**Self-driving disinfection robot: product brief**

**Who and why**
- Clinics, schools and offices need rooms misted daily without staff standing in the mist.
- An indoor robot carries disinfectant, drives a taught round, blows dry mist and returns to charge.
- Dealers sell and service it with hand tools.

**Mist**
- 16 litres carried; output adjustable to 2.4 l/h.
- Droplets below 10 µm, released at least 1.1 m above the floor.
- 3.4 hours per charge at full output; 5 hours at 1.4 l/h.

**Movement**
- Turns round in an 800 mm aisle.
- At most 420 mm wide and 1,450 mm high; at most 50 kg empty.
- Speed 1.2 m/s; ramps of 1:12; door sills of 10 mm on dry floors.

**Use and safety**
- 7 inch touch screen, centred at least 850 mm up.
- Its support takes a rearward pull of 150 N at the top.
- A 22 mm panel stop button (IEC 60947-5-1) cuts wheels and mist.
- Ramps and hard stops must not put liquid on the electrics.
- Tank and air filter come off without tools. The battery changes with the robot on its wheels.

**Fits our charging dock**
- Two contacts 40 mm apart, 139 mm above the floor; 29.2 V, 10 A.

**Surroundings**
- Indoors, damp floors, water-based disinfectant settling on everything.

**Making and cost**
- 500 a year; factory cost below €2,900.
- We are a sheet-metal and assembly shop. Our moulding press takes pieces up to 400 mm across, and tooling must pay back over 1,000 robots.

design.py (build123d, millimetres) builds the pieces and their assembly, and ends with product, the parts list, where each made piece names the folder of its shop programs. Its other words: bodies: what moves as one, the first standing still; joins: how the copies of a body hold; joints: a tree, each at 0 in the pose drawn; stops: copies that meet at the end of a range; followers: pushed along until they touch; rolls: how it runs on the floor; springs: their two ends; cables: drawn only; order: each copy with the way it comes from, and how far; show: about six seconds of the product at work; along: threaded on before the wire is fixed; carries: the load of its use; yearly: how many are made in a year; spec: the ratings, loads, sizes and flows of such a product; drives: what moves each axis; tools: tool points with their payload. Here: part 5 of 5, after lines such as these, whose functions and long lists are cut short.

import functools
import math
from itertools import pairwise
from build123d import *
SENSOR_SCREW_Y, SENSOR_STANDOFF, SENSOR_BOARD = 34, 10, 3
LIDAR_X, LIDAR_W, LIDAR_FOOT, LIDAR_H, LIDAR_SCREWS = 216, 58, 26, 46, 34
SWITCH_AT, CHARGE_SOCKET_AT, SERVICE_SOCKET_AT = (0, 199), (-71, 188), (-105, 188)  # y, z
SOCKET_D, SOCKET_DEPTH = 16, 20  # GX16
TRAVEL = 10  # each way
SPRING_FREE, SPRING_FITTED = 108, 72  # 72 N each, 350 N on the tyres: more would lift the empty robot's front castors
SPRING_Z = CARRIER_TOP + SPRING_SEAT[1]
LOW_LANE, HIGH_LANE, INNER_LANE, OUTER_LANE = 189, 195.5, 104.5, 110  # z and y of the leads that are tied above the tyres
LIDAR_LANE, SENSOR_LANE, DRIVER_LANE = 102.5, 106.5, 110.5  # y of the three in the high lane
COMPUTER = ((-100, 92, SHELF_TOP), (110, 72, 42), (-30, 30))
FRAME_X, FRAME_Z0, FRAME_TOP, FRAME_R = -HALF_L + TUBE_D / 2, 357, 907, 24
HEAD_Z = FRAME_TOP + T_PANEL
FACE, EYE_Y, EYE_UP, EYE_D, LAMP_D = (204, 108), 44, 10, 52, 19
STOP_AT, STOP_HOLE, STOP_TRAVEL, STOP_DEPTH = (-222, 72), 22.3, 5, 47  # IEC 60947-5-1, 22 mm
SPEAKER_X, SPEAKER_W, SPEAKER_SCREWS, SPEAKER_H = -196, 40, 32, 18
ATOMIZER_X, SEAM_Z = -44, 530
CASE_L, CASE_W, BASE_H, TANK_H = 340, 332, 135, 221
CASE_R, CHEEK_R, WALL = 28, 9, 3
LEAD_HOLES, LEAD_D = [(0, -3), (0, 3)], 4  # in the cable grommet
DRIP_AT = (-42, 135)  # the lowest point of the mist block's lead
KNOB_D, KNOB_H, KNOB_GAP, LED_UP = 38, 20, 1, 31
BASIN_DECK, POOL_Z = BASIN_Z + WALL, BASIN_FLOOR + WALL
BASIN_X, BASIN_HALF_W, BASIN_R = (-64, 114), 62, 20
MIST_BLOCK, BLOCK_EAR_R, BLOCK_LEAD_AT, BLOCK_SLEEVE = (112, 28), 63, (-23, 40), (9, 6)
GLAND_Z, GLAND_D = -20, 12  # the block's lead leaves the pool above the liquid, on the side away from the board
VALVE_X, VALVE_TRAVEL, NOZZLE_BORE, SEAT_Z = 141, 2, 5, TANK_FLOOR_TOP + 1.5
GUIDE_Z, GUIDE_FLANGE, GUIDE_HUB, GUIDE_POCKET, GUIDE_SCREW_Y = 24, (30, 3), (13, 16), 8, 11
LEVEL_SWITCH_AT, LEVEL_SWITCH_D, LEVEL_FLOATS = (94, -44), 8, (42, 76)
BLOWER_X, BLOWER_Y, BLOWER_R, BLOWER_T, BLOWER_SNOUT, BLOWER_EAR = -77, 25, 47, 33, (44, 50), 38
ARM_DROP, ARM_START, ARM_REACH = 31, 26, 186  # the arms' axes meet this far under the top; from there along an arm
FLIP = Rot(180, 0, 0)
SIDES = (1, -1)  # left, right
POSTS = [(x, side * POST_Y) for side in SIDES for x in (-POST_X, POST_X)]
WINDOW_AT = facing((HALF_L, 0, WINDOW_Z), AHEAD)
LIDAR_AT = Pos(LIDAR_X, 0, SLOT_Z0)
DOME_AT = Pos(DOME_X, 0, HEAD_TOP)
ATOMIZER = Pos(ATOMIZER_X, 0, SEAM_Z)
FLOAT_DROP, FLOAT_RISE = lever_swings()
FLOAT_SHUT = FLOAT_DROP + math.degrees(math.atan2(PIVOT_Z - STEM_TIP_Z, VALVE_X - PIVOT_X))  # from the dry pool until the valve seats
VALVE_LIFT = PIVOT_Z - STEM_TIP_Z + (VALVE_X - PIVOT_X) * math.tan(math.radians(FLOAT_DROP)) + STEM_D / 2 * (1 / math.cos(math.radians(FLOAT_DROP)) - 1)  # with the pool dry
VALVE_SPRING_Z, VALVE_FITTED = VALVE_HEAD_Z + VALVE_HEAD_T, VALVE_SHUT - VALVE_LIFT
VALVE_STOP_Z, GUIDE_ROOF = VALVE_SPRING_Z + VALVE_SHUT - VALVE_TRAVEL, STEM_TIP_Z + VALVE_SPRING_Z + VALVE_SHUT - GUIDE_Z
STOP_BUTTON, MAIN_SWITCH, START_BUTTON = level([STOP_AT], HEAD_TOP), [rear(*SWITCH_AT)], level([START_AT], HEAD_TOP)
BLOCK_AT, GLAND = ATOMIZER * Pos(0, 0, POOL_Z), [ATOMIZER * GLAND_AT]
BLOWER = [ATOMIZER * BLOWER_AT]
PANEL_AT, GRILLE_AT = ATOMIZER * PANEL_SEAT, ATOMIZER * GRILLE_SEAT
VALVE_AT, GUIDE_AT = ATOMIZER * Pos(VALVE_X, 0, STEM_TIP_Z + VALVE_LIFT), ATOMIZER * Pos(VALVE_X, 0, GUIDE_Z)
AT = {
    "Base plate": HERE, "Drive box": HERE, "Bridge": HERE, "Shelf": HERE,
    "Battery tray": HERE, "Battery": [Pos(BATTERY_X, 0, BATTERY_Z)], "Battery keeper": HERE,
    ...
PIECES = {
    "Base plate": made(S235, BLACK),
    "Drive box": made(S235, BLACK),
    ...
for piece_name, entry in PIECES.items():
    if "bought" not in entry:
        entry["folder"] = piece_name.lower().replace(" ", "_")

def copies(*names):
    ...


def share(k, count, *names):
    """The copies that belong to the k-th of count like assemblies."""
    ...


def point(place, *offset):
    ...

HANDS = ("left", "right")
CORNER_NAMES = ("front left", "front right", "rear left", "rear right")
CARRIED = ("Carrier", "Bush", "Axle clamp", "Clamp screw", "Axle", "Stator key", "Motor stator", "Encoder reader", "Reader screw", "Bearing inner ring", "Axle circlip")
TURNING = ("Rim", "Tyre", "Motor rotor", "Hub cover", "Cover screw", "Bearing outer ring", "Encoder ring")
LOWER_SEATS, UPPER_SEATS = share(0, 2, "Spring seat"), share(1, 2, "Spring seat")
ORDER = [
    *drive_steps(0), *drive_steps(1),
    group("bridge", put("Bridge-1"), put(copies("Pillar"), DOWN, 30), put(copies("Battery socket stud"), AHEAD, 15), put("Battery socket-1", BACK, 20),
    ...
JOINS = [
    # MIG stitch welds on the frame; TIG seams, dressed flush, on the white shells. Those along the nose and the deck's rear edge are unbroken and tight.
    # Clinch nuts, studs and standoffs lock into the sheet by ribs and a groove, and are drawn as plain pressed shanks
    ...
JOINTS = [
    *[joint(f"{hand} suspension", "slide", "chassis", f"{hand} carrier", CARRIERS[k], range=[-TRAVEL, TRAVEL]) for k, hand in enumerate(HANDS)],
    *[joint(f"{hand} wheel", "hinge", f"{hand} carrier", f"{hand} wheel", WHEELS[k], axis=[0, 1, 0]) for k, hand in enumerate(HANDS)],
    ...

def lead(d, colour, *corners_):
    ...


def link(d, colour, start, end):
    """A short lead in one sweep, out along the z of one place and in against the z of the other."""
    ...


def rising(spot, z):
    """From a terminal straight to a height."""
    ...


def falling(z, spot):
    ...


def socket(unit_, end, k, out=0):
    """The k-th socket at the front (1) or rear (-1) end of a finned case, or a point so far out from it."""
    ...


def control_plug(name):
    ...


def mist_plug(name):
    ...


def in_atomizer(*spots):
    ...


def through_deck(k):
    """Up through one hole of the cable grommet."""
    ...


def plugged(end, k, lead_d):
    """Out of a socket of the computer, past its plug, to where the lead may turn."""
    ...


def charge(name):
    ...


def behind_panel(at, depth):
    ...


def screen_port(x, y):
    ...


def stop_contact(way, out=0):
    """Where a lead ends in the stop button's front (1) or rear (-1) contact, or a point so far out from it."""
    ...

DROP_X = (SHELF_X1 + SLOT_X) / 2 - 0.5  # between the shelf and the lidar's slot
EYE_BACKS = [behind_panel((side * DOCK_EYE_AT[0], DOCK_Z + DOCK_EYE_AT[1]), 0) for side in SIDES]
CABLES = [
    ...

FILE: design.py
    lead(2.5, "black", *rising(charge("signal"), 182), *rising((-172, -28, 182), 256), *falling(256, control_plug("dock"))),
    lead(3, "black", *plugged(1, 1, 3), Vector(plugged(1, 1, 3)[1]) + (0, 0, 25), *falling(264, control_plug("computer"))),
    lead(LEAD_D, "black", *rising(control_plug("mist"), 290), (40, -60, 290), *through_deck(1), *falling(448, mist_plug("link"))),
    *[lead(2.5, "black", *rising(control_plug(f"{hand} eye"), z), (-246, side * 36, z), (-246, side * 36, back[2]), Vector(back) + (14, 0, 0), back)
      for hand, side, back, z in zip(HANDS, SIDES, EYE_BACKS, (278, 268))],
    # the computer's leads
    lead(4, "blue", socket(COMPUTER, 1, 2), (DROP_X, *socket(COMPUTER, 1, 2)[1:]), (DROP_X, LIDAR_LANE, HIGH_LANE), (LIDAR_X, LIDAR_LANE, HIGH_LANE),
         *falling(193.5, point(LIDAR_AT))),
    lead(3, "black", socket(COMPUTER, 1, 3), (DROP_X, *socket(COMPUTER, 1, 3)[1:]), (DROP_X, SENSOR_LANE, HIGH_LANE), *falling(HIGH_LANE, (241, SENSOR_LANE, 153)),
         (241, -70, 153), point(WINDOW_AT, -70, 5, -34), point(WINDOW_AT, 0, 5, -34), point(WINDOW_AT, 0, 5, -SENSOR_STANDOFF - SENSOR_BOARD)),
    lead(3, "black", *plugged(-1, 0, 3), (-204, 0, 254), (-222, SERVICE_SOCKET_AT[0], 292),
         behind_panel(SERVICE_SOCKET_AT, SOCKET_DEPTH + 18), behind_panel(SERVICE_SOCKET_AT, SOCKET_DEPTH)),

    lead(6, "black", *plugged(-1, 1, 6), (-214, 20, 244), *rising((FRAME_X, -2.5, 290), 935.2), point(screen_port(2.5, 0))),
    lead(3, "black", *plugged(-1, 2, 3), (-204, 101, 290), (-214, 22, 290), *rising((FRAME_X, 3.5, 325), 945), *falling(990, point(DOME_AT))),
    # in the head
    *[link(2.5, "black", lamp * Pos(0, 0, -22) * FLIP, screen_port(-side * EYE_Y, 20)) for lamp, side in zip(AT["Eye lamp"], SIDES)],
    lead(2.5, "black", point(START_BUTTON[0], 5, 0, -26), point(START_BUTTON[0], 5, 0, 8 - STOP_DEPTH), stop_contact(1)),
    link(2.5, "black", START_BUTTON[0] * Pos(-4, 0, -26) * FLIP, screen_port(56, -20)), link(2, "black", Pos(SPEAKER_X, 0, HEAD_Z + SPEAKER_H), screen_port(-22, -20)),
    # in the atomizer
    lead(5, "black", *rising(point(BLOCK_AT, *BLOCK_LEAD_AT, MIST_BLOCK[1] + BLOCK_SLEEVE[1]), SEAM_Z + GLAND_Z), point(GLAND[0], 0, 0, DRIP_AT[1] - BASIN_HALF_W - WALL),
         *in_atomizer((BLOCK_LEAD_AT[0], DRIP_AT[1], -100), *rising((2 * DRIP_AT[0] - BLOCK_LEAD_AT[0], DRIP_AT[1], -100), -58),  # a drip loop
                      (-140, DRIP_AT[1], -58), (-140, -128, -58), (30, -128, -58)), *falling(440, mist_plug("block"))),
    lead(2, "black", point(BLOWER[0], BLOWER_R, 0, BLOWER_T / 2), point(BLOWER[0], BLOWER_R + 54, 0, BLOWER_T / 2), *falling(460, mist_plug("blower"))),
    lead(2.5, "black", *in_atomizer(*rising((*LEVEL_SWITCH_AT, POOL_Z - 12), -126), *rising((132, -44, -126), -30), (132, -150, -30)), *falling(500, mist_plug("level"))),
    lead(2, "black", point(PANEL_AT, 0, -13, -3.8), point(PANEL_AT, 0, -13, -20), *in_atomizer((140, -152, -70)), *falling(460, mist_plug("knob"))),
    lead(2, "black", point(PANEL_AT, 0, LED_UP, -5), point(PANEL_AT, 0, LED_UP, -18), *in_atomizer((145, -152, -48)), *falling(482, mist_plug("lamp"))),
]

product = {
    "name": "Spray disinfection robot",
    "yearly": 500,
    "pieces": PIECES,
    "bodies": {
        "chassis": ["Base plate-1"],
        **{f"{hand} carrier": share(k, 2, *CARRIED) + share(k, 4, "Spring seat") for k, hand in enumerate(HANDS)},
        **{f"{hand} wheel": share(k, 2, *TURNING) for k, hand in enumerate(HANDS)},
        **{f"{name} fork": share(k, 4, "Castor fork") for k, name in enumerate(CORNER_NAMES)},
        **{f"{name} castor": share(k, 4, "Castor hub", "Castor tread") for k, name in enumerate(CORNER_NAMES)},
        "knob": copies("Knob", "Knob screw", "Potentiometer shaft"), "impeller": ["Blower impeller-1"], "float": copies("Float", "Float lid"),
        "poppet": copies("Valve stem", "Valve pad"), "pipe": copies("Pipe", "Collar", "Outlet hub", "Outlet arm"),
        "stop head": ["Stop button head-1"], "start cap": ["Start button cap-1"], "rocker": ["Main switch rocker-1"],
    },
    "joins": JOINS,
    "joints": JOINTS,
    "stops": [
        *[{"joint": f"{hand} suspension", "at": -TRAVEL, "between": [f"Carrier-{k + 1}", share(k, 2, "Rebound buffer")[0]]} for k, hand in enumerate(HANDS)],
        *[{"joint": f"{hand} suspension", "at": TRAVEL, "between": [LOWER_SEATS[2 * k], UPPER_SEATS[2 * k]]} for k, hand in enumerate(HANDS)],
        *[{"joint": "float valve", "at": end, "between": ["Float-1", "Basin-1"]} for end in (0, FLOAT_DROP + FLOAT_RISE)],
        {"joint": "tank valve", "at": -VALVE_LIFT, "between": ["Valve pad-1", "Tank floor-1"]},
        {"joint": "tank valve", "at": VALVE_TRAVEL - VALVE_LIFT, "between": ["Valve stem-1", "Valve guide-1"]},
    ],
    "followers": [{"joint": "tank valve", "between": ["Valve stem-1", "Float-1"], "toward": -1}],
    "springs": [
        *[{"copy": f"Spring-{k + 1}", "from": [f"{HANDS[y < 0]} carrier", [x, y, SPRING_Z]], "to": ["chassis", [x, y, SPRING_Z + SPRING_FITTED]]} for k, (x, y) in enumerate(POSTS)],
        {"copy": "Valve spring-1", "from": ["poppet", point(VALVE_AT, 0, 0, VALVE_SPRING_Z)], "to": ["chassis", point(GUIDE_AT, 0, 0, GUIDE_ROOF)]},
    ],
    "drives": [
        *[{"joint": f"{hand} wheel", "by": share(k, 2, "Motor stator", "Motor rotor"), "rated": 4, "peak": 12, "speed": 1080} for k, hand in enumerate(HANDS)],
        {"joint": "blower", "by": ["Blower housing-1", "Blower impeller-1"], "rated": 0.015, "peak": 0.03, "speed": 18000},
    ],
    "rolls": {"along": [1, 0, 0], "wheels": [*[[f"{hand} wheel", f"Tyre-{k + 1}"] for k, hand in enumerate(HANDS)],
                                             *[[f"{name} castor", f"Castor tread-{k + 1}"] for k, name in enumerate(CORNER_NAMES)]]},
    "tools": [{"on": "Tank floor-1", "at": [ATOMIZER_X, 0, SEAM_Z + TANK_H / 2], "payload_kg": 16}],
    "carries": [{"on": ["Tank floor-1"], "newtons": 160}],
    "cables": CABLES,
    "order": ORDER,
    "show": [
        {"move": {"mist knob": 140, "pipe swivel": 180, "float valve": FLOAT_SHUT, "blower": 720}, "seconds": 1},
        {"move": {"roll": 600, "blower": 2880}, "seconds": 2.5},
        {"move": {**{f"{name} swivel": 180 for name in CORNER_NAMES}, "blower": 3600}, "seconds": 0.7},
        {"move": {"roll": 0, "blower": 5760}, "seconds": 2.5},
    ],
    "spec": {
        "grams": 45000,
        "size": [None, None, 1278], "volts": 24,
        "watts": 260,  # at the full 2.4 l/h, which the battery gives for 3.5 hours down to 25% charge; it lasts 5 hours at 1.4 l/h
        "loads": [{"on": "Top cap-1", "newtons": 150, "way": [-1, 0, 0]}],  # a pull on the frame; the full robot tips before this
        "flows": [
            {"of": "air", "bar": 0.003, "in": point(BLOWER[0], 0, 0, BLOWER_T + 5), "out": point(AT["Outlet arm"][0], 0, 0, ARM_REACH - ARM_START - 5), "bore": 15},
            {"of": "water", "bar": 0.02, "in": point(ATOMIZER, VALVE_X - 25, 0, GUIDE_Z), "out": point(BLOCK_AT, 0, 0, MIST_BLOCK[1] + 20),
             "open": {"float valve": 0}, "shut": {"float valve": FLOAT_DROP + FLOAT_RISE}, "bore": 3},
        ],
    },
}
